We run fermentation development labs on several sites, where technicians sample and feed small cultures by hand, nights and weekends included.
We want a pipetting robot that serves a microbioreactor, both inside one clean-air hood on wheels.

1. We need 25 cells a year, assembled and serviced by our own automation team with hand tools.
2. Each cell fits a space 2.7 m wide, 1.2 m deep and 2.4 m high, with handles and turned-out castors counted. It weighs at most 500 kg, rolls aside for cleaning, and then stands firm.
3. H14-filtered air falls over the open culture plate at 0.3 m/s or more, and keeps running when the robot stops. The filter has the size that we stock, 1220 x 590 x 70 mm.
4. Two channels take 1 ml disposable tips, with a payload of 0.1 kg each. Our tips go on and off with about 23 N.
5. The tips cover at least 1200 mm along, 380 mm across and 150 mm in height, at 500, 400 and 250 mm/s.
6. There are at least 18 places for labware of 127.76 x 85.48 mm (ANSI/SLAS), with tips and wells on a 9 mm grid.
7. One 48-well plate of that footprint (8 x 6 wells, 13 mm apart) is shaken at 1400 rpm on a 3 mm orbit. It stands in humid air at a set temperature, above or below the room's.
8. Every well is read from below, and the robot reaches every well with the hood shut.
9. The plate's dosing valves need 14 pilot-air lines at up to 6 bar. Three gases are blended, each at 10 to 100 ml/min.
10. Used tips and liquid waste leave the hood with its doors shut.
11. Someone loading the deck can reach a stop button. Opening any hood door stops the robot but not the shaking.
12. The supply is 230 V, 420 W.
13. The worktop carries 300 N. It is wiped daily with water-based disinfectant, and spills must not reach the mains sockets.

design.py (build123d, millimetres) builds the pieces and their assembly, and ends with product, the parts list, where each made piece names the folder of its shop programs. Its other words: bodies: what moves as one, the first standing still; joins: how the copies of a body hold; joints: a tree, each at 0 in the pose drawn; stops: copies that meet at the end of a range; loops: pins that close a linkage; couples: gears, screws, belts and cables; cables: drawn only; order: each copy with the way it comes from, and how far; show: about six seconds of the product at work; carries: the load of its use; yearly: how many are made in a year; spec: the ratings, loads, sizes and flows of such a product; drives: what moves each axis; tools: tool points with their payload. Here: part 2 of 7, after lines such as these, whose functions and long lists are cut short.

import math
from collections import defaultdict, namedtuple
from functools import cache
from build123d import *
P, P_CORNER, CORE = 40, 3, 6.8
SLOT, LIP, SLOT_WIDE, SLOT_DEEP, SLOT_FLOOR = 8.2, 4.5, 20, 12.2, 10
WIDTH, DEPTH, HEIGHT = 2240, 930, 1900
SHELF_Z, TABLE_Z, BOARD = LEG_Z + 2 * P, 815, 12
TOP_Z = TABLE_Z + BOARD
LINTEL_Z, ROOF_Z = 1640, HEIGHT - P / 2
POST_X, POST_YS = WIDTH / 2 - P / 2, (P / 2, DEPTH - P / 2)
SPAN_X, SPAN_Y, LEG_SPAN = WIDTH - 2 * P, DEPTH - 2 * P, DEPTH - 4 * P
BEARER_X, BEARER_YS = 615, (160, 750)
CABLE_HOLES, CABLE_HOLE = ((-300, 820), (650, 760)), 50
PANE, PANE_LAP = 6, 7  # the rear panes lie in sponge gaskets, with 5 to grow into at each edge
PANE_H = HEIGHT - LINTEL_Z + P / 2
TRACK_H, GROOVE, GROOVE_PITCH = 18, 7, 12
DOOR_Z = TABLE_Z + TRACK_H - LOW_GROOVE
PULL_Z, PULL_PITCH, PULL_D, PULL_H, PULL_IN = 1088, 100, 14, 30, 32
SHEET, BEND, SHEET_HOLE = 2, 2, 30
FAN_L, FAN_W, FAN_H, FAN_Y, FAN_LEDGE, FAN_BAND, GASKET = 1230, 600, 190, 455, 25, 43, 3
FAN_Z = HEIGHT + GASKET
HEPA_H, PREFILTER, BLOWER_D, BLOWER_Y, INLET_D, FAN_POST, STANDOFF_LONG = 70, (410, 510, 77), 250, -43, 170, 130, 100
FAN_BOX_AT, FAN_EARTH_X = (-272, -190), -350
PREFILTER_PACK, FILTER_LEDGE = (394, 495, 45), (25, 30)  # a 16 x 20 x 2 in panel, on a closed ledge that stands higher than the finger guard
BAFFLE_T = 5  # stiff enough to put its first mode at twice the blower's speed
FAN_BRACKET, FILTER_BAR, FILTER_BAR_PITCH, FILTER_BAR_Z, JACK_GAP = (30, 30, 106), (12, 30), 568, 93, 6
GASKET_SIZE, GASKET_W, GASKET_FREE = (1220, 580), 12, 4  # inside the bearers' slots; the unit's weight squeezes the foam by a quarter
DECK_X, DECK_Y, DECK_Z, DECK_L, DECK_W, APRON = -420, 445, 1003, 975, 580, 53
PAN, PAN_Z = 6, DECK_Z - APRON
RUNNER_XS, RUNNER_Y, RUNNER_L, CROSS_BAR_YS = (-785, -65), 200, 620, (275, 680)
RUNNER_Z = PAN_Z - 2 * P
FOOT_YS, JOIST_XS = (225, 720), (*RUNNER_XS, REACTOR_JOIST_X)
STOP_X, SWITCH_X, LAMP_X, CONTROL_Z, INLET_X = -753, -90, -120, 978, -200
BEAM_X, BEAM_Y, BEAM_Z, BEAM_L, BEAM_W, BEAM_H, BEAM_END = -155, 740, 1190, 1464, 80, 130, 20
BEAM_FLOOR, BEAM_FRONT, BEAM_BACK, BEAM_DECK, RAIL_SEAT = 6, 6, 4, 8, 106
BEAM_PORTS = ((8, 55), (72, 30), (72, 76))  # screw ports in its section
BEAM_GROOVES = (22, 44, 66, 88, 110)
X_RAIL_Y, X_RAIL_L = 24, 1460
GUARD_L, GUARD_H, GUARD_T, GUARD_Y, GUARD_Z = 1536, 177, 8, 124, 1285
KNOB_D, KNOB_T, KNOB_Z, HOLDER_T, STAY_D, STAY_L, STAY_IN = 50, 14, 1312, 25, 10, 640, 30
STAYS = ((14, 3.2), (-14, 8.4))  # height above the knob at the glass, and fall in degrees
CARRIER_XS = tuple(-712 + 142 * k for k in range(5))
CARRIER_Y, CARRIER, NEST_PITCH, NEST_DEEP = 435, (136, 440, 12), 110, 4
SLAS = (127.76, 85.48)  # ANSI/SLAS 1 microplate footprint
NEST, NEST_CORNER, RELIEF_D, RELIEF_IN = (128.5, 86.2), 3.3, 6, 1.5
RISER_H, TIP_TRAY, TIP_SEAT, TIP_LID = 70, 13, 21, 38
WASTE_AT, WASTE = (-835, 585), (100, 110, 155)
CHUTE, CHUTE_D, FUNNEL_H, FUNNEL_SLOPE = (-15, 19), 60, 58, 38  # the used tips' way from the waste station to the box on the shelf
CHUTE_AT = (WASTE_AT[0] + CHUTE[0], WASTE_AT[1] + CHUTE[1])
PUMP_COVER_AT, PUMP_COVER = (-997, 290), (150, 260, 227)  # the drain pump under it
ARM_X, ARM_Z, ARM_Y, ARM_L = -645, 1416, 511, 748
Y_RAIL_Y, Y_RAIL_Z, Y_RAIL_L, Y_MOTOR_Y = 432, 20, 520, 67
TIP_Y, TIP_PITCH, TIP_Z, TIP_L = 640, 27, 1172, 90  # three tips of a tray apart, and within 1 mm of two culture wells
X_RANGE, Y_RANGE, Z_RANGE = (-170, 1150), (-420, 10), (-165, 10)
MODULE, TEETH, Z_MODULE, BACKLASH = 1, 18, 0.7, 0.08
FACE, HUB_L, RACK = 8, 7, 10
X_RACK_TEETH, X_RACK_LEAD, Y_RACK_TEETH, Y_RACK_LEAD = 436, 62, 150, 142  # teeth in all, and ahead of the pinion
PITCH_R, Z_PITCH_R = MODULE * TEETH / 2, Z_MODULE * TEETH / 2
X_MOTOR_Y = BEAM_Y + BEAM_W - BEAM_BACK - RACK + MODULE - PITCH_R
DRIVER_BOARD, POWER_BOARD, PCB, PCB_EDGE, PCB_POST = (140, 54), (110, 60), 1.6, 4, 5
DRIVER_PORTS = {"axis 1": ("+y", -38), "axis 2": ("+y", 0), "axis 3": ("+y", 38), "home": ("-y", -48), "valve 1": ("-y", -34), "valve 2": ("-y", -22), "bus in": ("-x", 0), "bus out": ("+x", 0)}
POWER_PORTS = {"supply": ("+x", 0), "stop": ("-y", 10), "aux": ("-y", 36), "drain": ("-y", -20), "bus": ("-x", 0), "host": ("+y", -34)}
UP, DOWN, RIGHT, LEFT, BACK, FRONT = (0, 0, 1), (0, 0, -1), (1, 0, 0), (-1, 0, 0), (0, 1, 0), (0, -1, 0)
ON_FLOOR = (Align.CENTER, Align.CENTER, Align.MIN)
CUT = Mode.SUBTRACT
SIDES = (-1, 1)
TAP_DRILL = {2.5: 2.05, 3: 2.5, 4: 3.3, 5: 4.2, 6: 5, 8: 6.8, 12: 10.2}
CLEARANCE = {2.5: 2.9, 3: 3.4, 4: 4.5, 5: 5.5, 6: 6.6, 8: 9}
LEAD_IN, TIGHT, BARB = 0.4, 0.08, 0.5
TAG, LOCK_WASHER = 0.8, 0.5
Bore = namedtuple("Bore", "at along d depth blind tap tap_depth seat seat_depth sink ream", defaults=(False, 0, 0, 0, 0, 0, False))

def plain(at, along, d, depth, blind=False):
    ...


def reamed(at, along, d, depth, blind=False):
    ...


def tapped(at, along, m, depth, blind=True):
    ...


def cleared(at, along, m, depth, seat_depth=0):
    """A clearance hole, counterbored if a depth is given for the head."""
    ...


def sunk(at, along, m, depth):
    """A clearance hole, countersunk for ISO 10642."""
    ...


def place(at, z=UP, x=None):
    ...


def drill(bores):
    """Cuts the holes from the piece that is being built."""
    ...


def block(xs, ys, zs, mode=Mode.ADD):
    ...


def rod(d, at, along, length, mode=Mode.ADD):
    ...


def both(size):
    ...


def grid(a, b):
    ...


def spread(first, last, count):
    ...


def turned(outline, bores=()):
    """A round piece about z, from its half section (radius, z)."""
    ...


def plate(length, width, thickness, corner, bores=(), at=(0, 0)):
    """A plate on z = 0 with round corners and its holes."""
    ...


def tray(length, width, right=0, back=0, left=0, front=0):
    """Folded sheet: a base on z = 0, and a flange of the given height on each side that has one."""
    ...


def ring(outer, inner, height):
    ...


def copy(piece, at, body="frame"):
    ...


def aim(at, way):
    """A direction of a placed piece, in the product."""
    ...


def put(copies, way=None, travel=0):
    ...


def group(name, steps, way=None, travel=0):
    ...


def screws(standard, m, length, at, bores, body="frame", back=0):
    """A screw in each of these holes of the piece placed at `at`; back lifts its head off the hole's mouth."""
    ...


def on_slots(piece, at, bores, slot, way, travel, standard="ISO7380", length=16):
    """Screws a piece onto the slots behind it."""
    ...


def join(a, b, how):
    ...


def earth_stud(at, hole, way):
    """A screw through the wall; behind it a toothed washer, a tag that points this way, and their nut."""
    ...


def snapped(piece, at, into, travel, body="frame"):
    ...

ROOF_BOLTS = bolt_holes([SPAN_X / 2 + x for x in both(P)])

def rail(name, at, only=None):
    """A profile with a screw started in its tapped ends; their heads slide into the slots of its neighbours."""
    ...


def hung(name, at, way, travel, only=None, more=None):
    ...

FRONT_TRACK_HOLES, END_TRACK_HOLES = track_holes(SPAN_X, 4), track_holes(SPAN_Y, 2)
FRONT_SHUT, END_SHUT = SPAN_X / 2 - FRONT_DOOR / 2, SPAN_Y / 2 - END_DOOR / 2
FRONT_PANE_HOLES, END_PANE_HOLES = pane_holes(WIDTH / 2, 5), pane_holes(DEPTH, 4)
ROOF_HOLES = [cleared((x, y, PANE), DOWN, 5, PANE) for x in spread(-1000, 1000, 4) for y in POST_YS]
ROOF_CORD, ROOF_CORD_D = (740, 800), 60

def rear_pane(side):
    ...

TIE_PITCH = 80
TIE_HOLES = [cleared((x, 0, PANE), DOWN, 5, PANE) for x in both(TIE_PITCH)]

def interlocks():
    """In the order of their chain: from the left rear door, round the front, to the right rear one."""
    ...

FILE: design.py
def hood():
    under, drop = LINTEL_Z - P / 2, PANE_H + TRACK_H + 10
    steps = rear_pane(-1) + rear_pane(1)
    steps += hung("Lintel", place((-SPAN_X / 2, P / 2, LINTEL_Z), RIGHT, BACK), UP, drop, more=lambda:
                  hung("Strut", place((0, P / 2, LINTEL_Z + P / 2), UP, RIGHT), RIGHT, SPAN_X / 2 + 60, lambda b: b.at[2] == 0)
                  + on_slots("Top front track", place((-SPAN_X / 2, P / 2, under), RIGHT, FRONT), FRONT_TRACK_HOLES, UP, DOWN, 20, length=12))
    for side in SIDES:
        steps += hung("Hood end rail", place((side * POST_X, P, LINTEL_Z), BACK, RIGHT), UP, drop, more=lambda:
                      on_slots("Top end track", place((side * POST_X, (DEPTH + side * SPAN_Y) / 2, under), (0, -side, 0), (-side, 0, 0)), END_TRACK_HOLES, UP, DOWN, 20, length=12))
        steps += hung("Hood end rail", place((side * POST_X, P, ROOF_Z), BACK, RIGHT), UP, 50)
    steps += interlocks()
    roof = rail("Cross bearer", place((-BEARER_X, P, ROOF_Z), BACK, RIGHT))
    for y, way in zip(BEARER_YS, (FRONT, BACK)):
        roof += hung("Long bearer", place((P / 2 - BEARER_X, y, ROOF_Z), RIGHT, BACK), way, 200)
    roof += hung("Cross bearer", place((BEARER_X, P, ROOF_Z), BACK, RIGHT), BACK, 760)
    roof_rails = [place((-SPAN_X / 2, y, ROOF_Z), RIGHT, BACK) for y in POST_YS]
    for at in roof_rails:
        roof += hung("Roof rail", at, RIGHT, SPAN_X / 2 + BEARER_X + 40)
    for side in SIDES:
        for y in BEARER_YS:
            tie = place((side * (BEARER_X - TIE_PITCH / 2), y, HEIGHT - P), DOWN, (side, 0, 0))
            roof += on_slots("Bearer tie", tie, TIE_HOLES, lambda b: BACK if b.at[0] > 0 else RIGHT, DOWN, 20)
    steps += group("roof frame", roof, UP, 60)
    for at in roof_rails:
        steps += screws("ISO4762", 8, 45, at, ROOF_BOLTS)
    middle = (HEIGHT + under) / 2
    for side in SIDES:
        on_post = lambda b, length=WIDTH / 2, side=side: BACK if b.at[1] == 0 or side * b.at[0] > length / 2 - P else RIGHT
        steps += on_slots("Front pane", place((side * WIDTH / 4, 0, middle), FRONT, RIGHT), FRONT_PANE_HOLES, on_post, FRONT, 20)
        steps += on_slots("End pane", place((side * WIDTH / 2, DEPTH / 2, middle), (side, 0, 0), BACK), END_PANE_HOLES, lambda b: BACK if abs(b.at[0]) > DEPTH / 2 - P else RIGHT, (side, 0, 0), 20)
    return steps + on_slots("Roof pane", Pos(0, 0, HEIGHT), ROOF_HOLES, RIGHT, UP, 20) + snapped("Roof grommet", Pos(*ROOF_CORD, HEIGHT + PANE), "Roof pane-1", 15)


FRONT_RUN, END_RUN = (run - PULL_IN - PULL_D / 2 for run in (FRONT_SHUT, 2 * END_SHUT))


def door_joints():
    """Each door runs until it meets a post, or a pull comes between it and its neighbour; the three in front stack at either end."""
    first = {"left door": {"after": {"middle door": FRONT_RUN}}, "right door": {"after": {"middle door": -FRONT_RUN}}}
    runs = [("left door", RIGHT, -FRONT_SHUT, ((0, "Front door-1", "Hood post-1"), (2 * FRONT_RUN, "Pull-1", "Front door-2"))),
            ("middle door", RIGHT, 0, ((-FRONT_RUN, "Front door-2", "Pull-1"), (FRONT_RUN, "Pull-2", "Front door-3"))),
            ("right door", RIGHT, FRONT_SHUT, ((-2 * FRONT_RUN, "Front door-3", "Pull-2"), (0, "Front door-3", "Hood post-3")))]
    joints = [(name, axis, (x, P / 2, DOOR_Z), ends) for name, axis, x, ends in runs]
    for k, (side, name) in enumerate(zip(SIDES, ("left", "right"))):
        rear, front, pull, at = f"End door-{2 * k + 1}", f"End door-{2 * k + 2}", f"Pull-{2 * k + 4}", (side * POST_X, DEPTH / 2, DOOR_Z)
        joints.append((f"{name} rear door", BACK, at, ((-END_RUN, pull, front), (0, rear, f"Hood post-{2 * k + 2}"))))
        joints.append((f"{name} end door", BACK, at, ((0, front, f"Hood post-{2 * k + 1}"), (END_RUN, front, pull))))
    return ([{"name": name, "type": "slide", "on": "frame", "moves": name, "at": at, "axis": axis, "range": [ends[0][0], ends[1][0]], "lifts_off": True} | first.get(name, {}) for name, axis, at, ends in joints],
            [{"joint": name, "at": value, "between": [a, b]} for name, _, _, ends in joints for value, a, b in ends])


# ---------------------------------------------------------------- fan filter unit

TAPPING_PILOT = 2.8
FAN_SCREW_Z, FAN_SCREW_XS = FAN_H - 18, spread(-310, 310, 3)
FAN_POSTS = [(x, BLOWER_Y + y) for x, y in grid(2 * FAN_POST, 2 * FAN_POST)]
FAN_LID_SCREWS = [plain((x, side * (FAN_W / 2 + SHEET + 0.3), FAN_H + SHEET - FAN_SCREW_Z), (0, -side, 0), 4, SHEET) for x in FAN_SCREW_XS for side in SIDES]
FAN_BOX_SCREWS = [cleared((FAN_BOX_AT[0] + x, -FAN_BOX_AT[1], SHEET), DOWN, 4, SHEET) for x in both(90)]
BLOWER_SCREWS = [cleared((x, y, 0), UP, 4, BAFFLE_T) for x, y in grid(41, 41)]
BAFFLE_SCREWS = [cleared((x, y, 0), UP, 4, BAFFLE_T) for x, y in grid(2 * FAN_POST, 2 * FAN_POST)]
PREFILTER_SCREWS = [cleared((x, y, SHEET), DOWN, 4, SHEET) for x, y in grid(2 * FAN_POST, 2 * FAN_POST)]
BLOWER_HOLES = [tapped(b.at, UP, 4, 8) for b in BLOWER_SCREWS]
FAN_BOX_HOLES = [tapped((x, 0, 0), UP, 4, 8) for x in both(90)]
LID_EARTH, HOUSING_EARTH = cleared((FAN_EARTH_X, -100, SHEET), DOWN, 4, SHEET), cleared((FAN_EARTH_X - 15, FAN_W / 2 - SHEET, 100), BACK, 4, SHEET)
FAN_GLAND, FINGER_GUARD_R, FINGER_GUARD_H, WIRE = (16, 8), 115, 18, 1.6
# Two bars over the filter's frame carry four jack screws each, which press its gasket onto the ledge with 700 N. Their end screws also hold the brackets that tie the unit to the roof.
FILTER_BAR_L, BAR_SCREW_ZS = FAN_L - 2 * SHEET, both(14)
JACK_THREAD = 12  # in the bar's lower edge, where the screws' 24 of thread reach
JACKS = [plain((x, 0, FILTER_BAR[1] / 2), DOWN, CLEARANCE[6], FILTER_BAR[1] - JACK_THREAD, True) for x in spread(-540, 540, 4)]
FILTER_BAR_HOLES = [*JACKS, *[tapped((b.at[0], 0, -FILTER_BAR[1] / 2), UP, 6, JACK_THREAD, False) for b in JACKS],
                    *[tapped((side * FILTER_BAR_L / 2, 0, z), (-side, 0, 0), 4, 10) for side in SIDES for z in BAR_SCREW_ZS]]
FAN_END_HOLES = [cleared((side * FAN_L / 2, y, FILTER_BAR_Z + z), (-side, 0, 0), 4, SHEET) for side in SIDES for y in both(FILTER_BAR_PITCH) for z in BAR_SCREW_ZS]
BRACKET_SCREWS = [cleared((SHEET - FAN_BRACKET[0] / 2, 0, GASKET + FILTER_BAR_Z - PANE + z), LEFT, 4, SHEET) for z in BAR_SCREW_ZS]
BRACKET_FOOT = cleared((0, 0, SHEET), DOWN, 4, SHEET)


@cache
def make_filter_bar():
    with BuildPart() as bar:
        Box(FILTER_BAR_L, *FILTER_BAR)
        drill(FILTER_BAR_HOLES)
    return bar.part


@cache
def make_fan_bracket():
    with BuildPart() as bracket:
        add(tray(*FAN_BRACKET[:2], left=FAN_BRACKET[2]))
        drill([*BRACKET_SCREWS, BRACKET_FOOT])
    return bracket.part


@cache
def make_fan_gasket():
    with BuildPart() as gasket:
        with BuildSketch():
            RectangleRounded(*GASKET_SIZE, 3)
            RectangleRounded(*(size - 2 * GASKET_W for size in GASKET_SIZE), 3, mode=CUT)
        extrude(amount=GASKET_FREE)
    return gasket.part


@cache
def make_fan_housing():
    # The gaps at its corners, and the bearers' joints under them, are filled with silicone, which isn't drawn
    with BuildPart() as housing:
        add(tray(FAN_L, FAN_W, *[FAN_H - 1] * 4))
        with BuildSketch():
            RectangleRounded(FAN_L - 2 * FAN_LEDGE, FAN_W - 2 * FAN_LEDGE, 5)
        extrude(amount=SHEET, mode=CUT)
        drill([plain((x, side * FAN_W / 2, FAN_SCREW_Z), (0, -side, 0), TAPPING_PILOT, SHEET) for x in FAN_SCREW_XS for side in SIDES] + [HOUSING_EARTH, *FAN_END_HOLES])
    return housing.part


@cache
def make_fan_lid():
    """As folded, with its flanges up."""
    over = 2 * SHEET + 0.6
    with BuildPart() as lid:
        add(tray(FAN_L + over, FAN_W + over, FAN_BAND, FAN_BAND, FAN_BAND, FAN_BAND))
        drill([plain((0, -BLOWER_Y, 0), UP, INLET_D, SHEET), plain((FAN_BOX_AT[0], -FAN_BOX_AT[1], 0), UP, FAN_GLAND[0] + 0.5, SHEET), LID_EARTH])
        drill([cleared((x, -y, 0), UP, 4, SHEET) for x, y in FAN_POSTS] + FAN_LID_SCREWS + FAN_BOX_SCREWS)
    return lid.part


@cache
def make_prefilter_frame():
    length, width, high = PREFILTER
    with BuildPart() as frame:
        add(tray(length, width, high, high, high, high))
        drill([plain((0, 0, 0), UP, 2 * FINGER_GUARD_R, SHEET), *PREFILTER_SCREWS])
    return frame.part


@cache
def make_finger_guard():
    """Wire rings, 8.4 apart, domed over the inlet on four legs."""
    r, high, foot = FINGER_GUARD_R, FINGER_GUARD_H, FAN_POST * math.sqrt(2)
    with BuildPart() as guard:
        with BuildSketch(Plane.XZ):
            with Locations(*[(x, high - WIRE / 2) for x in spread(5, r, 12)], (r + 4.5, high / 2)):
                Rectangle(WIRE, WIRE)
        revolve(axis=Axis.Z)
        for way in SIDES:
            with BuildSketch(Plane(origin=(0, 0, 0), x_dir=(1, way, 0), z_dir=(way, -1, 0))):
                half = [(r + 2, high), (r + 11, SHEET), (foot - 5, SHEET), (foot - 5, 0), (r + 8, 0), (r - 1, high - SHEET)]
                Polygon(*half, *[(-x, z) for x, z in half[::-1]], align=None)
            extrude(amount=1, both=True)
        for b in PREFILTER_SCREWS:
            rod(12, (*b.at[:2], 0), UP, SHEET)
        drill(PREFILTER_SCREWS)
    return guard.part


@cache
def make_filter_ledge():
    """The filter's rim lies on it, and the fan's suction presses it there. It also shuts the frame's open corners."""
    length, width = (size - 10 for size in PREFILTER[:2])
    with BuildPart() as ledge:
        with BuildSketch():
            Rectangle(length, width)
            Rectangle(length - 2 * FILTER_LEDGE[0], width - 2 * FILTER_LEDGE[0], mode=CUT)
        extrude(amount=FILTER_LEDGE[1])
    return ledge.part


@cache
def make_prefilter():
    # Its pleats are left undrawn
    with BuildPart() as pack:
        Box(*PREFILTER_PACK, align=ON_FLOOR)
    return pack.part


@cache
def make_baffle():
    return plate(2 * FAN_POST + 200, 2 * FAN_POST + 80, BAFFLE_T, 20, BAFFLE_SCREWS + BLOWER_SCREWS)


@cache
def make_hepa_filter():
    return plate(FAN_L - 10, FAN_W - 10, HEPA_H, 2)


@cache
def make_blower_motor():
    return turned([(0, 0), (40, 0), (40, 14), (34, 14), (34, 50), (6, 50), (6, 56), (0, 56)], BLOWER_HOLES)


@cache
def make_blower_wheel():
    """The outer rotor with its backward-leaning blades."""
    r, top = BLOWER_D / 2, STANDOFF_LONG - 3
    with BuildPart() as wheel:
        add(turned([(35, 16), (r, 16), (r, 18), (44, 18), (44, 60), (0, 60), (0, 56), (6, 56), (6, 51), (35, 51)]))
        add(turned([(r, top - 22), (r, top - 20), (INLET_D / 2 + 3, top - 8), (INLET_D / 2 + 3, top), (INLET_D / 2 + 1, top), (INLET_D / 2 + 1, top - 22)]))
        with BuildSketch(Plane.XY.offset(18)):
            with PolarLocations(r - 26, 7):
                Rectangle(2, 64, rotation=32)
        extrude(amount=top - 39)
    return wheel.part


@cache
def make_fan_control():
    with BuildPart() as box:
        add(plate(120, 80, 40, 6, FAN_BOX_HOLES))
        rod(FAN_GLAND[0], (0, 0, 0), DOWN, FAN_GLAND[1])
    return box.part


FAN = Pos(0, FAN_Y, FAN_Z)
BLOWER = FAN * Pos(0, BLOWER_Y, FAN_H - STANDOFF_LONG)


def fan_unit():
    lid, top = FAN * Pos(0, 0, FAN_H + SHEET) * Rot(180, 0, 0), FAN * Pos(0, BLOWER_Y, FAN_H + SHEET)
    gasket, housing = copy("Fan gasket", Pos(0, FAN_Y, FAN_Z - GASKET_FREE)), copy("Fan housing", FAN)
    hepa = copy("HEPA filter", FAN * Pos(0, 0, SHEET))
    baffle = BLOWER * Pos(0, 0, -BAFFLE_T)
    blower = put(copy("Baffle", baffle)) + put([copy("Blower motor", BLOWER), copy("Blower wheel", BLOWER, "blower")], UP, 20) + screws("ISO7380", 4, 12, baffle, BLOWER_SCREWS)
    blower += put([copy("Long standoff", FAN * Pos(x, y, FAN_H - STANDOFF_LONG)) for x, y in FAN_POSTS], UP, 110) + screws("ISO7380", 4, 12, baffle, BAFFLE_SCREWS)  # with thread locker
    wired = put(copy("Fan lid", lid)) + put(copy("Fan control", FAN * Pos(*FAN_BOX_AT, FAN_H + SHEET)), UP, 15) + screws("ISO7380", 4, 8, lid, FAN_BOX_SCREWS)
    blower += group("fan lid", wired + earth_stud(lid, LID_EARTH, BACK), UP, 60)
    frame = copy("Prefilter frame", top)
    blower += put(frame, UP, 20) + put(copy("Finger guard", top * Pos(0, 0, SHEET)), UP, 90) + screws("ISO7380", 4, 12, top * Pos(0, 0, SHEET), PREFILTER_SCREWS)
    ledge, pad = copy("Filter ledge", top * Pos(0, 0, SHEET)), copy("Prefilter", top * Pos(0, 0, SHEET + FILTER_LEDGE[1]))
    steps = put(housing) + earth_stud(FAN, HOUSING_EARTH, UP) + put(gasket, DOWN, 10) + put(hepa, UP, FAN_H + 10)
    bars = [FAN * Pos(0, y, FILTER_BAR_Z) for y in both(FILTER_BAR_PITCH)]
    brackets = [place((side * (FAN_L + FAN_BRACKET[0]) / 2, FAN_Y + y, HEIGHT + PANE), UP, (side, 0, 0)) for side in SIDES for y in both(FILTER_BAR_PITCH)]
    steps += put([copy("Filter bar", at) for at in bars], UP, FAN_H)
    for at in brackets:
        steps += put(copy("Fan bracket", at), aim(at, RIGHT), 10) + screws("ISO7380", 4, 12, at, BRACKET_SCREWS)
    for at in bars:
        steps += screws("ISO4762", 6, 40, at, JACKS, back=40 - FILTER_BAR[1] - JACK_GAP)
    steps += group("blower", blower, UP, 120) + screws("TAPPING", 3.5, 9.5, lid, FAN_LID_SCREWS) + put(ledge, UP, 90) + put(pad, UP, 90)
    join(gasket, housing, "glue")
    join(ledge, frame, "glue")
    join(pad, ledge, "rests")
    for bearer in ("Cross bearer-1", "Cross bearer-2", "Long bearer-1", "Long bearer-2"):
        join(gasket, bearer, "rests")
    return group("fan unit", steps, UP, 30) + [step for at in brackets for step in screws("ISO7380", 4, 16, at, [BRACKET_FOOT])]


# ---------------------------------------------------------------- motors, rails, gears and boards

Motor = namedtuple("Motor", "side length encoder pitch m deep shaft")
NEMA17, NEMA14 = Motor(42.3, 48, 15, 31, 3, 4.5, 24), Motor(35, 52, 11, 26, 3, 4, 20)
NEMA11, NEMA11_SCREW = Motor(28, 51, 12, 23, 2.5, 3.5, 20), Motor(28, 32, 10, 23, 2.5, 3.5, 62)
PILOT, SHAFT, SHAFT_FLAT = 22, 5, 2  # NEMA flanges
PILOT_BORE = PILOT + 0.1


def motor_holes(motor):
    return [Bore((x, y, 0), DOWN, motor.m, motor.deep, tap=motor.m, tap_depth=motor.deep) for x, y in grid(motor.pitch, motor.pitch)]


def motor_screws(motor, at, z, along, thickness, seat=0, turn=0):
    return [cleared(tuple(Vector(*at, z) + Vector(corner).rotate(Axis.Z, turn)), along, motor.m, thickness, seat) for corner in grid(motor.pitch, motor.pitch)]


def motor_plug(motor):
    return (0, -motor.side / 2 - 5, 6 - motor.length)


@cache
def make_motor(motor):
    """Flange on z = 0, body below, the encoder under its cap at the rear, a keyed socket on -y."""
    with BuildPart() as body:
        block(both(motor.side), both(motor.side), (-motor.length, 0))
        chamfer(body.edges().filter_by(Axis.Z), motor.side / 10)
        rod(PILOT, (0, 0, 0), UP, 2)
        if motor.encoder:
            rod(motor.side - 4, (0, 0, -motor.length), DOWN, motor.encoder)
        block(both(14), (-motor.side / 2 - 5, 0), (2 - motor.length, 10 - motor.length))
        rod(SHAFT + 0.2, (0, 0, 2), DOWN, motor.length - 2, CUT)
        rod(motor.side * 0.55, (0, 0, -8), DOWN, motor.length - 16, CUT)
        drill(motor_holes(motor))
    return body.part


@cache
def make_rotor(motor, flat=True):
    r = motor.side * 0.275 - 0.2
    with BuildPart() as rotor:
        add(turned([(0, 4.1 - motor.length), (SHAFT / 2, 4.1 - motor.length), (SHAFT / 2, 8.1 - motor.length), (r, 8.1 - motor.length), (r, -8.1), (SHAFT / 2, -8.1),
                    (SHAFT / 2, motor.shaft - 0.3), (SHAFT / 2 - 0.3, motor.shaft), (0, motor.shaft)]))
        if flat:
            block((SHAFT_FLAT, SHAFT), both(SHAFT), (motor.shaft - 15, motor.shaft), CUT)
    return rotor.part


def motor(kind, at, fixed, turning, turn=0):
    return [copy(f"{kind} motor", at * Rot(0, 0, turn), fixed), copy(f"{kind} rotor", at, turning)]


Guide = namedtuple("Guide", "length high waist pitch m head sink top gap wide long holes deep")
X_GUIDE = Guide(X_RAIL_L, 15, 11, 60, 4, 7.5, 5.3, 28, 4.3, 34, 61.4, (26, 26), 5)
Y_GUIDE = Guide(Y_RAIL_L, 10, 12.6, 40, 3, 6, 4.5, 16, 4, 32, 42.1, (20, 25), 4)
GUIDE_W = 15


def guide_holes(guide):
    count = int((guide.length - 12) // guide.pitch) + 1
    return [Bore(((k - (count - 1) / 2) * guide.pitch, 0, guide.high), DOWN, guide.m + 0.5, guide.high, seat=guide.head, seat_depth=guide.sink) for k in range(count)]


def carriage_holes(guide):
    return [Bore((x, y, guide.top), DOWN, guide.m, guide.deep, tap=guide.m, tap_depth=guide.deep) for x, y in grid(*guide.holes)]


def guide_bar(guide, length, play):
    w, n, h = GUIDE_W / 2 + play, guide.waist / 2 + play, guide.high
    half = [(w, 0), (w, h * 0.45), (n, h * 0.58), (n, h * 0.68), (w, h * 0.8), (w, h + play)]
    with BuildPart() as bar:
        with BuildSketch(Plane.YZ):
            Polygon(*half, *[(-y, z) for y, z in half[::-1]], align=None)
        extrude(amount=length / 2, both=True)
    return bar.part


@cache
def make_guide_rail(guide):
    with BuildPart() as bar:
        add(guide_bar(guide, guide.length, 0))
        drill(guide_holes(guide))
    return bar.part


@cache
def make_guide_carriage(guide):
    with BuildPart() as carriage:
        block(both(guide.long * 0.64), both(guide.wide), (guide.gap, guide.top))
        block(both(guide.long), both(guide.wide - 1), (guide.gap, guide.top - 1))
        add(guide_bar(guide, guide.long, 0.15), mode=CUT)
        drill(carriage_holes(guide))
    return carriage.part


def rail_screws(guide, at, length, parked, carriages, body):
    """The carriages are run aside for the screws that lie under them."""
    under = [b for b in guide_holes(guide) if abs(b.at[0] - parked) < 90]
    aside = {"aside": {name: list(aim(at, (-math.copysign(200, parked), 0, 0))) for name in carriages}}
    return screws("ISO4762", guide.m, length, at, [b for b in guide_holes(guide) if b not in under], body) + [step | aside for step in screws("ISO4762", guide.m, length, at, under, body)]


PRESSURE = math.radians(20)


def gear_outline(module):
    """Involute teeth, one of them on +x."""
    pitch, base = module * TEETH / 2, module * TEETH / 2 * math.cos(PRESSURE)
    root, tip = pitch - 1.25 * module, pitch + module
    involute = lambda r: math.tan(a := math.acos(min(base / r, 1))) - a
    half = lambda r: (math.pi * module / 2 - BACKLASH) / (2 * pitch) + involute(pitch) - involute(r)
    on = lambda r, a: (r * math.cos(a), r * math.sin(a))
    with BuildSketch() as gear:
        with BuildLine():
            for k in range(TEETH):
                middle, step = 2 * math.pi * k / TEETH, 2 * math.pi / TEETH
                for side in SIDES:
                    Line(on(root, middle + side * half(base)), on(base, middle + side * half(base)))
                    ThreePointArc(*[on(r, middle + side * half(r)) for r in (base, pitch + 0.1 * module, tip)])
                ThreePointArc(on(tip, middle - half(tip)), on(tip, middle), on(tip, middle + half(tip)))
                ThreePointArc(on(root, middle + half(base)), on(root, middle + step / 2), on(root, middle + step - half(base)))
        make_face()
    return gear.sketch


def rack_gaps(module, count):
    """The corners (along, above the pitch line) of so many tooth gaps, the first about 0."""
    pitch = math.pi * module
    wide, narrow = pitch / 4 + module * math.tan(PRESSURE), pitch / 4 - 1.25 * module * math.tan(PRESSURE)
    return [(k * pitch + s, h) for k in range(count) for s, h in ((-wide, module), (-narrow, -1.25 * module), (narrow, -1.25 * module), (wide, module))]


def pinion_hub(module):
    return module * (TEETH - 3)


def pinion_holes(module):
    r = pinion_hub(module) / 2
    return [tapped((r, 0, FACE + HUB_L / 2), LEFT, 3, r - 1.5, False)]


PINION_BORE = reamed((0, 0, FACE + HUB_L), DOWN, SHAFT, FACE + HUB_L)


def pinion(module):
    with BuildPart() as wheel:
        extrude(gear_outline(module), amount=FACE)
        rod(pinion_hub(module), (0, 0, FACE), UP, HUB_L)
        drill([PINION_BORE, *pinion_holes(module)])
    return wheel.part


@cache
def make_pinion():
    return pinion(MODULE)


@cache
def make_z_pinion():
    return pinion(Z_MODULE)


X_RACK_HOLES = [tapped((s, MODULE - RACK, RACK / 2), BACK, 3, 5) for s in spread(25, 1345, 7)]
Y_RACK_HOLES = [cleared((s, MODULE - RACK + 4, RACK), DOWN, 3, RACK) for s in spread(25, 445, 4)]


def rack(count, bores):
    """Along x, teeth toward +y, the pitch line on y = 0."""
    gaps, back = rack_gaps(MODULE, count), MODULE - RACK
    first, last = gaps[0][0] - 0.4, gaps[-1][0] + 0.4
    with BuildPart() as bar:
        extrude(Face(Wire.make_polygon([(first, back), (last, back), (last, MODULE), *gaps[::-1], (first, MODULE)])), amount=RACK, dir=UP)
        drill(bores)
    return bar.part


@cache
def make_x_rack():
    return rack(X_RACK_TEETH, X_RACK_HOLES)


@cache
def make_y_rack():
    return rack(Y_RACK_TEETH, Y_RACK_HOLES)


def geared_motor(kind, size, piece, module, at, fixed, turning, turn):
    """A motor with a pinion flush with its shaft's end, set on the flat with thread locker."""
    wheel = at * Pos(0, 0, size.shaft) * Rot(180, 0, 0)
    hole = pinion_holes(module)[0]
    steps = put(motor(kind, at, fixed, turning, turn)) + put(copy(piece, wheel, turning), aim(at, UP), 20)
    return steps + screws("ISO4026", 3, 4, wheel, [hole], turning, back=SHAFT_FLAT + 4 - hole.at[0])


SENSOR_L, SENSOR_GAP, SENSOR_THREAD = 45, 3.2, {"d": 5, "pitch": 0.5, "from": [0, 0, 0]}  # it passes 1 mm over a screw's head


@cache
def make_home_sensor():
    return turned([(0, 0), (2.5, 0), (2.5, SENSOR_L - 4), (1.5, SENSOR_L - 4), (1.5, SENSOR_L), (0, SENSOR_L)])


def home_sensor(at, near, thickness, body):
    """Set between two nuts, in a plate that begins so far behind its face."""
    out, back = aim(at, UP), aim(at, DOWN)
    steps = put(copy("Home sensor", at, body), out, SENSOR_L) + put(copy("Sensor nut", at * Pos(0, 0, near + thickness), body), out, 25)
    return steps + put(copy("Sensor nut", at * Pos(0, 0, near) * Rot(180, 0, 0), body), back, near + 5)


def pcb_holes(size):
    return [plain((x, y, PCB), DOWN, 3.2, PCB) for x, y in grid(size[0] - 2 * PCB_EDGE, size[1] - 2 * PCB_EDGE)]


def bare_board(size, ports):
    """With the peg holes of its bus sockets."""
    pegs = [plain(((1 if edge == "+x" else -1) * (size[0] / 2 - 4.6), along, PCB), DOWN, 3, PCB) for name, (edge, along) in ports.items() if name.startswith("bus")]
    return plate(*size, PCB, 2, pcb_holes(size) + pegs)


@cache
def make_driver_board():
    return bare_board(DRIVER_BOARD, DRIVER_PORTS)


@cache
def make_power_board():
    return bare_board(POWER_BOARD, POWER_PORTS)


def on_standoffs(piece, size, at, body="frame"):
    """A board over the face that lies at `at`."""
    board, out = at * Pos(0, 0, PCB_POST), aim(at, UP)
    steps = put([copy("Board standoff", at * Pos(*b.at[:2], 0), body) for b in pcb_holes(size)], out, 12)
    return steps + put(copy(piece, board, body), out, 10) + screws("ISO7380", 3, 5, board, pcb_holes(size), body)


SUPPLY = (159, 97, 30)
SUPPLY_HOLES = [Bore((x, y, 0), UP, 3, 4, tap=3, tap_depth=4) for x, y in grid(117, 77)]  # its maker lets a screw in by 2 mm only


@cache
def make_supply():
    length, width, high = SUPPLY
    with BuildPart() as case:
        Box(*SUPPLY, align=ON_FLOOR)
        block((length / 2 - 17, length / 2), both(width - 4), (14, high), CUT)
        with Locations((-8.5, 0, high)):
            with GridLocations(15, 40, 8, 2):
                Box(5, 32, 3, mode=CUT)
        drill(SUPPLY_HOLES)
    return case.part


INLET_CUT, SWITCH_CUT, STOP_HOLE = (32, 27.5), (22.2, 30.2), 22.3  # IEC 60320 C14; rocker; 22 mm operator
INLET_PINS = ((7, 0), (3, -7), (3, 7))  # earth, live, neutral
LAMP_HOLE = 8


def snap_in(rim, cut, thick, deep):
    """The housing of a part that snaps into 2 mm sheet from the front, at z = 0."""
    with BuildPart() as housing:
        add(plate(*rim, thick, 1.5))
        block(both(cut[0] - 0.2), both(cut[1] - 0.2), (-deep, 0))
        with BuildSketch(Plane.YZ):
            Polygon((-cut[1] / 2 - BARB, -SHEET), (1 - cut[1] / 2, -9), (cut[1] / 2 - 1, -9), (cut[1] / 2 + BARB, -SHEET), align=None)
        extrude(amount=4, both=True)
    return housing.part


@cache
def make_inlet():
    with BuildPart() as inlet:
        add(snap_in((36, 31), INLET_CUT, 3, 24))
        block((-4, 13), both(24), (-13, 3), CUT)
        for x, y in INLET_PINS:
            block((x - 2, x + 2), (y - 1, y + 1), (-13, -1))
            block((x - 3.15, x + 3.15), (y - 0.4, y + 0.4), (-32, -24))
    return inlet.part


@cache
def make_appliance_plug():
    """IEC 60320 C13, as it sits in the inlet."""
    with BuildPart() as plug:
        block((-3.7, 12.7), both(23.4), (-13, 4))
        add(plate(22, 28, 32, 4, at=(4.5, 0)).moved(Pos(0, 0, 4)))
        rod(11, (4.5, 0, 36), UP, 19)
        for x, y in INLET_PINS:
            block((x - 2.1, x + 2.1), (y - 0.97, y + 0.97), (-13, 0), CUT)
    return plug.part


@cache
def make_earth_tag():
    with BuildPart() as tag:
        add(ring(8, 4.3, TAG))
        block((3, 10), both(4), (0, TAG))
        rod(4.4, (9, 0, 2.4), RIGHT, 9)
    return tag.part


@cache
def make_lock_washer():
    return ring(8, 4.3, LOCK_WASHER)


@cache
def make_mains_switch():
    with BuildPart() as switch:
        add(snap_in((25, 32), SWITCH_CUT, 2.2, 17))
        with BuildSketch(Plane.YZ):
            Polygon((-12, 2), (12, 2), (12, 6.2), (0, 3.6), (-12, 3), align=None)
        extrude(amount=9, both=True)
        for x, y in grid(11, 10):
            block((x - 0.4, x + 0.4), (y - 3.15, y + 3.15), (-26, -17))
    return switch.part


@cache
def make_stop_button():
    return turned([(0, -47), (10, -47), (10, -13), (11, -13), (11, 0), (14.75, 0), (14.75, 11), (9, 11), (9, 20), (20, 22), (20, 32), (16, 37), (0, 39)])


@cache
def make_stop_nut():
    return ring(29, 22, 6)


# The second stop button hangs from the front table rail, where shut doors don't cover it
OUTER_STOP, STOP_PLATE, STOP_DROP = place((CABLE_HOLES[0][0], 0, TABLE_Z - P / 2), FRONT, RIGHT), (80, 96), 50
STOP_PLATE_SCREWS = [cleared((x, 0, PANE), DOWN, 5, PANE) for x in both(56)]


@cache
def make_stop_plate():
    return plate(*STOP_PLATE, PANE, 8, [*STOP_PLATE_SCREWS, plain((0, -STOP_DROP, PANE), DOWN, STOP_HOLE, PANE)], (0, -32))


def outer_stop():
    at = OUTER_STOP * Pos(0, -STOP_DROP, PANE)
    steps = on_slots("Stop plate", OUTER_STOP, STOP_PLATE_SCREWS, RIGHT, FRONT, 20)
    return steps + put(copy("Stop button", at), FRONT, 55) + put(copy("Stop nut", at * Pos(0, 0, -PANE - 6)), BACK, 55)


@cache
def make_lamp():
    r = LAMP_HOLE / 2 - 0.1
    return turned([(0, -14), (r, -14), (r, -8), (r + BARB, -SHEET), (r, -SHEET), (r, 0), (5, 0), (5, 1.5), (2.5, 2), (1.5, 4), (0, 4.5)])


# ---------------------------------------------------------------- deck

DECK = Pos(DECK_X, DECK_Y, DECK_Z) * Rot(180, 0, 0)
PAN_AT = Pos(DECK_X, DECK_Y, PAN_Z)
DECK_POSTS = [(x - DECK_X, CARRIER_Y - DECK_Y + side * NEST_PITCH) for x in CARRIER_XS for side in SIDES]
SUPPLY_AT, POWER_BOARD_AT, PAN_CABLE, GROMMET_D = (130, 200), (-130, 200), (-300, 255), 28
RELAY_ATS, RELAY = ((-80, -10), (120, -10)), (114, 99, 22.5)  # for the stop button, and for the hood's doors
RELAY_HOLES = [tapped((0, y, 0), UP, 4, 7) for y in both(70)]
RELAY_SCREWS = [cleared((x, y + b.at[1], 0), UP, 4, PAN) for x, y in RELAY_ATS for b in RELAY_HOLES]
WASTE_EAR = (16, 20, 4)
WASTE_SCREWS = [cleared((0, y, WASTE_EAR[2]), DOWN, 4, WASTE_EAR[2]) for y in both(WASTE[1] + 16)]
DECK_POSTS += [(WASTE_AT[0] - DECK_X, WASTE_AT[1] - DECK_Y + b.at[1]) for b in WASTE_SCREWS]
DECK_CHUTE = (CHUTE_AT[0] - DECK_X, CHUTE_AT[1] - DECK_Y)
PAN_SCREWS = [cleared((x - DECK_X, y, PAN), DOWN, 5, PAN) for x in RUNNER_XS for y in (-190, 200)]
SUPPLY_SCREWS = [cleared((SUPPLY_AT[0] + b.at[0], SUPPLY_AT[1] + b.at[1], 0), UP, 3, PAN) for b in SUPPLY_HOLES]
PAN_EARTH, DECK_EARTH = cleared((275, 215, 0), UP, 4, PAN), cleared((275, -DECK_W / 2, DECK_Z - CONTROL_Z), BACK, 4, SHEET)
PAN_HOLES = PAN_SCREWS + SUPPLY_SCREWS + RELAY_SCREWS + [PAN_EARTH] + [tapped((x, y, PAN), DOWN, 4, PAN, False) for x, y in DECK_POSTS] + \
    [tapped((POWER_BOARD_AT[0] + b.at[0], POWER_BOARD_AT[1] + b.at[1], PAN), DOWN, 3, PAN, False) for b in pcb_holes(POWER_BOARD)]


def on_apron(x, side=-1):
    return place((x, DECK_Y + side * DECK_W / 2, CONTROL_Z), (0, side, 0), RIGHT)

@cache
def make_deck():
    """As folded, with its aprons up; the front one lies on +y."""
    high = DECK_Z - CONTROL_Z
    with BuildPart() as deck:
        add(tray(DECK_L, DECK_W, APRON, APRON, APRON, APRON))
        drill([cleared((x, -y, 0), UP, 4, SHEET) for x, y in DECK_POSTS] + [DECK_EARTH, plain((DECK_CHUTE[0], -DECK_CHUTE[1], 0), UP, CHUTE_D + 1, SHEET)])
        drill([plain((x - DECK_X, DECK_W / 2, high), FRONT, d, SHEET) for x, d in ((STOP_X, STOP_HOLE), (LAMP_X, LAMP_HOLE))])
        for x, side, (wide, tall) in ((SWITCH_X, 1, SWITCH_CUT), (INLET_X, -1, INLET_CUT)):
            with Locations((x - DECK_X, side * DECK_W / 2, high)):
                Box(wide, 2 * SHEET, tall, mode=CUT)
    return deck.part


@cache
def make_pan():
    with BuildPart() as pan:
        add(plate(DECK_L - 6, DECK_W - 6, PAN, 3, PAN_HOLES))
        with BuildSketch():
            with Locations(PAN_CABLE):
                Circle(GROMMET_D / 2)
            with Locations(DECK_CHUTE):
                Circle(CHUTE_D / 2 + 1)
            with Locations((SUPPLY_AT[0] - 67, SUPPLY_AT[1] - 110), (SUPPLY_AT[0] - 150, SUPPLY_AT[1] + 10)):
                with GridLocations(16, 1, 6, 1):
                    SlotOverall(70, 7, rotation=90)
        extrude(amount=PAN, mode=CUT)
    return pan.part


@cache
def make_safety_relay():
    """On its side, with a row of terminals at each end."""
    with BuildPart() as relay:
        Box(*RELAY, align=ON_FLOOR)
        with Locations(*[(x, y, 0) for x, y in grid(RELAY[0], RELAY[1])]):
            Box(24, 30, RELAY[2], align=ON_FLOOR, mode=CUT)
        drill(RELAY_HOLES)
    return relay.part


FOOT_BASE, FOOT_STUD = 24, 30
FOOT_THREAD = tapped((0, 0, 0), UP, 8, 13)  # a bolt from under the table keeps the robot where it was taught


@cache
def make_foot():
    return turned([(0, 0), (20, 0), (20, 5), (8, 9), (8, FOOT_BASE), (4, FOOT_BASE), (4, FOOT_BASE + FOOT_STUD), (0, FOOT_BASE + FOOT_STUD)], [FOOT_THREAD])


NEST_YS = spread(-1.5 * NEST_PITCH, 1.5 * NEST_PITCH, 4)
CARRIER_HOLES = [sunk((0, side * NEST_PITCH, CARRIER[2]), DOWN, 4, CARRIER[2]) for side in SIDES]  # the cones centre it on its posts each time it is put back


def reliefs(size):
    return grid(size[0] - 2 * RELIEF_IN, size[1] - 2 * RELIEF_IN)


@cache
def nest_outline(size=NEST):
    """For an ANSI/SLAS plate, with its corners drilled free for any radius."""
    with BuildSketch() as nest:
        RectangleRounded(*size, NEST_CORNER)
        with Locations(*reliefs(size)):
            Circle(RELIEF_D / 2)
    return nest.sketch


@cache
def make_carrier():
    with BuildPart() as carrier:
        add(plate(*CARRIER, 5, CARRIER_HOLES))
        with BuildSketch(Plane.XY.offset(CARRIER[2])):
            with Locations(*[(0, y) for y in NEST_YS]):
                add(nest_outline())
        extrude(amount=-NEST_DEEP, mode=CUT)
    return carrier.part


RISER_WINDOW, TIP_SPAN = (110, 72), 70  # eight tips on the 9 mm grid, where they pass the window


@cache
def make_tip_stand():
    """As folded: it stands on its four flanges, and the tips hang through its window."""
    with BuildPart() as stand:
        add(tray(SLAS[0], SLAS[1], RISER_H, RISER_H, RISER_H, RISER_H))
        with BuildSketch():
            RectangleRounded(*RISER_WINDOW, 3)
        extrude(amount=SHEET, mode=CUT)
        with BuildSketch(Plane.XZ):
            with Locations((0, RISER_H - 24)):
                RectangleRounded(58, 14, 2)
        extrude(amount=-SLAS[1], mode=CUT)
    return stand.part


@cache
def make_tip_tray():
    # Its 96 tips on the 9 mm grid are drawn as twelve rows
    with BuildPart() as rack:
        add(plate(*SLAS, TIP_TRAY, 3.2))
        add(plate(RISER_WINDOW[0] - 0.4, RISER_WINDOW[1] - 0.4, 3, 3).moved(Pos(0, 0, -3)))
        with GridLocations(9, 1, 12, 1):
            Box(7, TIP_SPAN, TIP_L - TIP_SEAT, align=(Align.CENTER, Align.CENTER, Align.MAX))
        add(plate(SLAS[0] - 13, SLAS[1] - 13, TIP_SEAT, 3))
    return rack.part


def vessel(length, width, height, wall, corner, taper=0):
    """Open at the top, where it has these sizes."""
    with BuildPart() as piece:
        for inset, mode in ((0, Mode.ADD), (wall, CUT)):
            with BuildSketch(Plane.XY.offset(height)):
                RectangleRounded(length - 2 * inset, width - 2 * inset, corner - inset)
            extrude(amount=inset - height, taper=taper, mode=mode)
    return piece.part


@cache
def make_tip_lid():
    return vessel(SLAS[0] - 9, SLAS[1] - 9, TIP_LID, 1.5, 3.5, 1)


@cache
def make_trough():
    return vessel(*SLAS, 44, 1.5, 3.2)


@cache
def make_reagent_box():
    return vessel(60, SLAS[1], 120, 1.5, 3.2)


def well_plate(height, columns, rows, pitch, d):
    with BuildPart() as wells:
        add(plate(*SLAS, height, 3.2))
        with Locations((0, 0, 1.5)):
            with GridLocations(pitch, pitch, columns, rows):
                Cylinder(d / 2, height, align=ON_FLOOR, mode=CUT)
    return wells.part


@cache
def make_tube_block():
    return well_plate(20, 6, 4, 18, 11)


@cache
def make_tube_rack():
    with BuildPart() as rack:
        add(plate(112, 78, 13, 3))
        with GridLocations(18, 18, 6, 4):
            Cylinder(5.5, 30, mode=CUT)
    return rack.part


WASTE_WALL, WASTE_SPLIT = 3, -14
WASTE_BOSSES = [(38, -5), (38, 45)]
STRIPPER_HOLES = [plain((x, y, SHEET), DOWN, 4, SHEET) for x, y in WASTE_BOSSES]
STRIPPER_W, STRIPPER_Y, STRIP_FROM, STRIP_TO = 42, 20, 36, 24
DRAIN_AT, DRAIN_BARB = (-WASTE[0] / 2, -35, 6), 5  # for hose 7 x 4


@cache
def make_waste_station():
    """A well for liquid in front. Behind it a funnel takes the used tips into a spout through deck and worktop. It comes off from above for washing."""
    length, width, high = WASTE
    spout = DECK_Z - TABLE_Z
    with BuildPart() as funnel:
        add(plate(length - 2 * WASTE_WALL, width - 2 * WASTE_WALL, FUNNEL_H, 10 - WASTE_WALL))
        block(both(length), (-width, WASTE_SPLIT), (0, FUNNEL_H), CUT)
        with Locations((*CHUTE, 0)):
            Cone(CHUTE_D / 2 - 2, CHUTE_D / 2 - 2 + FUNNEL_H * math.tan(math.radians(FUNNEL_SLOPE)), FUNNEL_H, align=ON_FLOOR, mode=Mode.INTERSECT)
    with BuildPart() as station:
        add(plate(length, width, FUNNEL_H, 10))
        block(both(length), (-width, WASTE_SPLIT), (0, FUNNEL_H), CUT)
        add(vessel(length, width, high, WASTE_WALL, 10))
        block(both(length - 2), (WASTE_SPLIT - WASTE_WALL, WASTE_SPLIT), (0, high))
        with BuildSketch():
            with Locations(*[b.at[:2] for b in WASTE_SCREWS]):
                RectangleRounded(*WASTE_EAR[:2], 3)
        extrude(amount=WASTE_EAR[2])
        rod(CHUTE_D, (*CHUTE, 0), DOWN, spout)
        rod(CHUTE_D - 4, (*CHUTE, 0), DOWN, spout, CUT)
        add(funnel.part, mode=CUT)
        for x, y in WASTE_BOSSES:
            block((x - 5, length / 2 - 2), (y - 5, y + 5), (high - 16, high))
        rod(DRAIN_BARB, (DRAIN_AT[0] + 1, *DRAIN_AT[1:]), LEFT, 11)
        drill([plain((DRAIN_AT[0] - 10, *DRAIN_AT[1:]), RIGHT, 3, 14), *WASTE_SCREWS, *[plain((x, y, high), DOWN, TAPPING_PILOT, 11) for x, y in WASTE_BOSSES]])
    return station.part


@cache
def make_stripper():
    """A tip goes down through the wide end of a keyhole, and its cone lifts out through the narrow one. The funnel stays open beside it."""
    with BuildPart() as piece:
        add(plate(STRIPPER_W, WASTE[1] / 2 - WASTE_SPLIT, SHEET, 10, STRIPPER_HOLES, ((WASTE[0] - STRIPPER_W) / 2, (WASTE[1] / 2 + WASTE_SPLIT) / 2)))
        with BuildSketch():
            with Locations(*[(STRIP_FROM, STRIPPER_Y + y) for y in both(TIP_PITCH)]):
                Circle(6.5)
                with Locations(((STRIP_TO - STRIP_FROM) / 2, 0)):
                    SlotCenterToCenter(STRIP_FROM - STRIP_TO, 6.6)
        extrude(amount=SHEET, mode=CUT)
    return piece.part


PUMP_SHELF_TAB = (RUNNER_XS[0] - PUMP_COVER_AT[0], 50)
PUMP_SHELF_HOLES = [cleared((PUMP_SHELF_TAB[0], PUMP_SHELF_TAB[1] + y, 0), UP, 5, PANE) for y in both(90)]
PUMP_COVER_SCREWS = [plain((x, y, 0), UP, 4, PANE) for x, y in grid(PUMP_COVER[0] - 16, PUMP_COVER[1] - 60)]
DRAIN_PUMP_SCREWS = [cleared((x, y, 0), UP, 4, PANE) for x, y in grid(50, 100)]
DRAIN_PUMP_HOLES = [tapped(b.at, UP, 4, 7) for b in DRAIN_PUMP_SCREWS]
PUMP_SHELF_PORT, PUMP_COVER_PORT = (0, 100), 150


@cache
def make_pump_shelf():
    with BuildPart() as shelf:
        with BuildSketch() as outline:
            Rectangle(*PUMP_COVER[:2])
            with Locations((0, PUMP_SHELF_TAB[1])):
                Rectangle(PUMP_SHELF_TAB[0] + P / 2, 130, align=(Align.MIN, Align.CENTER))
            fillet(outline.vertices(), 6)
            with Locations(PUMP_SHELF_PORT):
                Circle(GROMMET_D / 2, mode=CUT)
        extrude(amount=PANE)
        drill(PUMP_SHELF_HOLES + PUMP_COVER_SCREWS + DRAIN_PUMP_SCREWS)
    return shelf.part


def pump_cover_form(inset):
    wide, long, high = PUMP_COVER
    with BuildPart() as form:
        block(both(wide - 2 * inset), both(long - 2 * inset), (0, high - inset))
        fillet(form.edges().filter_by(Axis.Y).group_by(Axis.Z)[-1], 62 - inset)
        fillet([e for face in form.faces().filter_by(Axis.Y) for e in face.edges() if e.center().Z > 1], 16 - inset)
    return form.part


@cache
def make_pump_cover():
    with BuildPart() as cover:
        add(pump_cover_form(0))
        add(pump_cover_form(3), mode=CUT)
        for b in PUMP_COVER_SCREWS:
            x, y, _ = b.at
            block((x - math.copysign(5, x), x + math.copysign(6, x)), (y - 5, y + 5), (0, 16))
        drill([plain(b.at, UP, TAPPING_PILOT, 16) for b in PUMP_COVER_SCREWS] + [plain((30, PUMP_COVER[1] / 2, PUMP_COVER_PORT), FRONT, 10, 3)])
    return cover.part


@cache
def make_drain_pump():
    with BuildPart() as pump:
        add(plate(66, 116, 10, 5, DRAIN_PUMP_HOLES))
        block(both(56), (10, 58), (10, 110))
        rod(52, (0, 10, 42), FRONT, 80)
        for x in both(30):
            rod(DRAIN_BARB, (x, 34, 110), UP, 14)
    return pump.part


def runners():
    z = RUNNER_Z + P
    steps = put(copy("Runner", place((RUNNER_XS[0], RUNNER_Y, z), BACK, UP)))
    for y, way in zip(CROSS_BAR_YS, (FRONT, BACK)):
        steps += hung("Cross bar", place((RUNNER_XS[0] + P / 2, y, RUNNER_Z + P / 2), RIGHT, BACK), way, 180)
    steps += put(copy("Runner", place((RUNNER_XS[1], RUNNER_Y, z), BACK, UP)), BACK, RUNNER_L)
    for x in RUNNER_XS:
        steps += hung("Column", place((x, BEAM_Y + BEAM_W / 2, PAN_Z), UP, BACK), BACK, 100, lambda b: b.at[2] == 0)
    for y, way in zip(FOOT_YS, (FRONT, BACK)):
        steps += put([copy("Slot nut", place((x, y, RUNNER_Z + LIP), DOWN, BACK)) for x in RUNNER_XS], way, 130)
        for x in RUNNER_XS:
            foot = copy("Foot", Pos(x, y, TOP_Z))
            steps += group(f"{foot} with nut", put(foot) + put(copy("Lock nut", Pos(x, y, RUNNER_Z - 6.8)), UP, 25), DOWN, 20)
    shelf = Pos(*PUMP_COVER_AT, RUNNER_Z - PANE)
    steps += on_slots("Pump shelf", shelf, PUMP_SHELF_HOLES, BACK, DOWN, 20) + snapped("Grommet", shelf * Pos(*PUMP_SHELF_PORT, PANE), "Pump shelf-1", 15)
    steps += put(copy("Drain pump", shelf * Pos(0, 0, PANE)), UP, 20) + screws("ISO7380", 4, 12, shelf, DRAIN_PUMP_SCREWS)
    return steps + put(copy("Pump cover", shelf * Pos(0, 0, PANE)), UP, 140) + screws("TAPPING", 3.5, 16, shelf, PUMP_COVER_SCREWS)


def deck():
    steps = on_slots("Pan", PAN_AT, PAN_SCREWS, BACK, UP, 20) + snapped("Grommet", PAN_AT * Pos(*PAN_CABLE, PAN), "Pan-1", 15) + earth_stud(PAN_AT, PAN_EARTH, BACK)
    steps += put(copy("Supply", PAN_AT * Pos(*SUPPLY_AT, PAN)), UP, 20) + screws("ISO7380", 3, 8, PAN_AT, SUPPLY_SCREWS)
    steps += on_standoffs("Power board", POWER_BOARD, PAN_AT * Pos(*POWER_BOARD_AT, PAN))
    steps += put([copy("Safety relay", PAN_AT * Pos(*at, PAN)) for at in RELAY_ATS], UP, 20) + screws("ISO7380", 4, 12, PAN_AT, RELAY_SCREWS)
    steps += put([copy("Deck post", PAN_AT * Pos(x, y, PAN)) for x, y in DECK_POSTS], UP, 15)
    top, waste = copy("Deck", DECK), Pos(*WASTE_AT, DECK_Z)
    fitted = put(top) + put(copy("Stop button", on_apron(STOP_X)), FRONT, 55) + put(copy("Stop nut", on_apron(STOP_X) * Pos(0, 0, -SHEET - 6)), BACK, 55)
    for piece, x, side in (("Mains switch", SWITCH_X, -1), ("Lamp", LAMP_X, -1), ("Inlet", INLET_X, 1)):
        fitted += snapped(piece, on_apron(x, side), top, 40)
    steps += group("deck", fitted + earth_stud(DECK, DECK_EARTH, RIGHT), UP, 70)
    station = put(copy("Waste station", waste)) + put(copy("Stripper", waste * Pos(0, 0, WASTE[2])), UP, 10) + screws("TAPPING", 3.5, 9.5, waste * Pos(0, 0, WASTE[2]), STRIPPER_HOLES)
    steps += group("waste station", station, UP, DECK_Z - TABLE_Z + 10) + screws("ISO7380", 4, 12, waste, WASTE_SCREWS)
    carriers = [Pos(x, CARRIER_Y, DECK_Z) for x in CARRIER_XS]
    steps += put([copy("Carrier", at) for at in carriers], UP, 20)
    for at in carriers:
        steps += screws("ISO10642", 4, 20, at, CARRIER_HOLES)
    return steps


def nest(column, row):
    return Pos(CARRIER_XS[column], CARRIER_Y + NEST_YS[row], DECK_Z + CARRIER[2] - NEST_DEEP)


def stack(under, *layers):
    """Pieces that stand on each other."""
    steps = []
    for piece, at in layers:
        name = copy(piece, at)
        join(name, under, "rests")
        steps, under = steps + put(name, UP, 75), name
    return steps


def labware():
    steps = []
    for column, row, lid in ((3, 0, "Tip lid"), (4, 0, "Dark tip lid"), (2, 1, "Tip lid"), (1, 3, "Dark tip lid")):
        at = nest(column, row) * Pos(0, 0, RISER_H)
        steps += stack(f"Carrier-{column + 1}", ("Tip stand", at * Rot(180, 0, 0)), ("Tip tray", at), (lid, at * Pos(0, 0, TIP_TRAY + TIP_LID) * Rot(180, 0, 0)))
    steps += stack("Carrier-1", ("Tube block", nest(0, 1)), ("Tube rack", nest(0, 1) * Pos(0, 0, 20)))
    return steps + stack("Carrier-2", ("Trough", nest(1, 1))) + stack("Carrier-1", ("Reagent box", nest(0, 3) * Pos(28, 0, 0)))


# ---------------------------------------------------------------- beam and guard

BEAM_START = BEAM_X - BEAM_L / 2
BEAM = place((BEAM_START, BEAM_Y, BEAM_Z), RIGHT, BACK)
X_RACK_AT = place((ARM_X - X_RACK_LEAD * math.pi * MODULE, X_MOTOR_Y + PITCH_R, BEAM_Z + BEAM_H), DOWN, RIGHT)
X_SENSOR_U, TROUGH_L, TROUGH_W, TROUGH_Z, TROUGH_SCREW_Z = 50, 1460, 58, 2, 34
X_LOOP_Y, X_LOOP_U, X_RISER, CHAIN_END, CHAIN_WALL = 850, -20, -20, (44, 26, 20), 3  # the energy chain is fixed at mid-travel, and under the saddle
X_LOOP_X, CHAIN_MOUTH = ARM_X + sum(X_RANGE) / 2 + X_LOOP_U, -16
CHAIN_SCREWS = [cleared((x, 0, CHAIN_WALL), DOWN, 4, CHAIN_WALL) for x in (8, 20)]
TROUGH = Pos(BEAM_X, BEAM_Y + BEAM_W + TROUGH_W / 2, BEAM_Z + TROUGH_Z)
TROUGH_CHAIN_HOLES = [cleared((X_LOOP_X + b.at[0] - BEAM_X, X_LOOP_Y - TROUGH.position.Y, SHEET), DOWN, 4, SHEET) for b in CHAIN_SCREWS]
TROUGH_PORT = plain((X_RISER - BEAM_X, 0, SHEET), DOWN, SHEET_HOLE, SHEET)
BEAM_BOLTS = [cleared((BEAM_W / 2 + y, BEAM_FLOOR, x - BEAM_START), FRONT, 8, BEAM_FLOOR) for x in RUNNER_XS for y in both(P)]
RACK_SCREWS = [cleared((BEAM_W, BEAM_H - RACK / 2, X_RACK_AT.position.X + b.at[0] - BEAM_START), LEFT, 3, BEAM_BACK) for b in X_RACK_HOLES]
BUFFER, RAIL_RIB = (32, 8, 6), (5, 2.5)  # the carriages meet the buffers 3.3 past each end of their range
BUFFER_AT = (X_RAIL_Y, BEAM_H - BUFFER[1] / 2)  # across the rail, flush with the top of each beam end
X_TARGET = tapped((X_MOTOR_Y - BEAM_Y, RAIL_SEAT, ARM_X + X_RANGE[0] - 1 + X_SENSOR_U - BEAM_START), FRONT, 4, BEAM_DECK, False)  # seen from the buffer to just short of the stripper
TROUGH_HOLES = [cleared((x, SHEET - TROUGH_W / 2, TROUGH_SCREW_Z + 10), FRONT, 4, SHEET) for x in spread(-640, 680, 4)]
BEAM_HOLES = [*BEAM_BOLTS, *[plain((b.at[0], RAIL_SEAT + RAIL_RIB[1], b.at[2]), FRONT, 14, BEAM_DECK + RAIL_RIB[1]) for b in BEAM_BOLTS], *RACK_SCREWS, X_TARGET,
              *[tapped((X_RAIL_Y, RAIL_SEAT, BEAM_L / 2 + b.at[0]), FRONT, 4, BEAM_DECK, False) for b in guide_holes(X_GUIDE)],
              *[tapped((BEAM_W, TROUGH_Z + b.at[2], BEAM_L / 2 + b.at[0]), LEFT, 4, BEAM_BACK, False) for b in TROUGH_HOLES],
              *[Bore((x, y, z), way, TAP_DRILL[5], 16, tap=5, tap_depth=13) for x, y in BEAM_PORTS for z, way in ((0, UP), (BEAM_L, DOWN))]]


@cache
def beam_section(stock=0):
    """A closed box, with a trough on top for the rail and a ledge for the rack. Both seats are extruded with stock, and milled together."""
    back, edge = BEAM_W - BEAM_BACK, X_RAIL_Y - GUIDE_W / 2
    with BuildSketch() as section:
        Rectangle(BEAM_W, BEAM_H, align=Align.MIN)
        Polygon((BEAM_FRONT, RAIL_SEAT), (back, RAIL_SEAT), (back, BEAM_H - RACK - 3), (back - 8, BEAM_H - RACK - 3), (back - 8, BEAM_H - RACK), (back, BEAM_H - RACK), (back, BEAM_H), (BEAM_FRONT, BEAM_H),
                align=None, mode=CUT)
        Polygon((BEAM_FRONT, BEAM_FLOOR), (back, BEAM_FLOOR), (back, RAIL_SEAT - BEAM_DECK), (BEAM_FRONT, RAIL_SEAT - BEAM_DECK), align=None, mode=CUT)
        with Locations(*BEAM_PORTS):
            Rectangle(9, 10)
            Circle(TAP_DRILL[5] / 2, mode=CUT)
        with Locations(*[(0, z) for z in BEAM_GROOVES]):
            Rectangle(5, 6, mode=CUT)
        with Locations((edge - RAIL_RIB[0], RAIL_SEAT)):
            Rectangle(RAIL_RIB[0] + stock, RAIL_RIB[1], align=Align.MIN)
        if stock:
            with Locations((edge, RAIL_SEAT)):
                Rectangle(GUIDE_W + stock, stock, align=Align.MIN)
            with Locations((back, BEAM_H - RACK)):
                Rectangle(8, stock, align=(Align.MAX, Align.MIN))
                Rectangle(stock, RACK, align=(Align.MAX, Align.MIN))
    return section.sketch


@cache
def make_beam():
    with BuildPart() as beam:
        extrude(beam_section(), amount=BEAM_L)
        drill(BEAM_HOLES)
    return beam.part


@cache
def make_cable_trough():
    with BuildPart() as trough:
        add(tray(TROUGH_L, TROUGH_W, back=25, front=TROUGH_SCREW_Z + 20))
        drill([*TROUGH_HOLES, *TROUGH_CHAIN_HOLES, TROUGH_PORT])
    return trough.part


@cache
def make_chain_end():
    """The chain's last link, which it leaves toward -x, with an open foot for the screws."""
    length, width, high = CHAIN_END
    with BuildPart() as end:
        block((CHAIN_MOUTH, CHAIN_MOUTH + length), both(width), (0, high))
        block((CHAIN_MOUTH, CHAIN_MOUTH + length), both(width - 8), (CHAIN_WALL, high - CHAIN_WALL), CUT)
        block((0, CHAIN_MOUTH + length), both(width - 8), (CHAIN_WALL, high), CUT)
        drill(CHAIN_SCREWS)
    return end.part


@cache
def make_buffer():
    """It stops the arm that coasts on when a door or the stop button cuts its motor."""
    with BuildPart() as pad:
        Box(*BUFFER, align=ON_FLOOR)
    return pad.part


def stay_height(k, y):
    return KNOB_Z + STAYS[k][0] - (y - GUARD_Y) * math.tan(math.radians(STAYS[k][1]))


def stay_way(k):
    """Back, and down."""
    return math.cos(math.radians(STAYS[k][1])), -math.sin(math.radians(STAYS[k][1]))
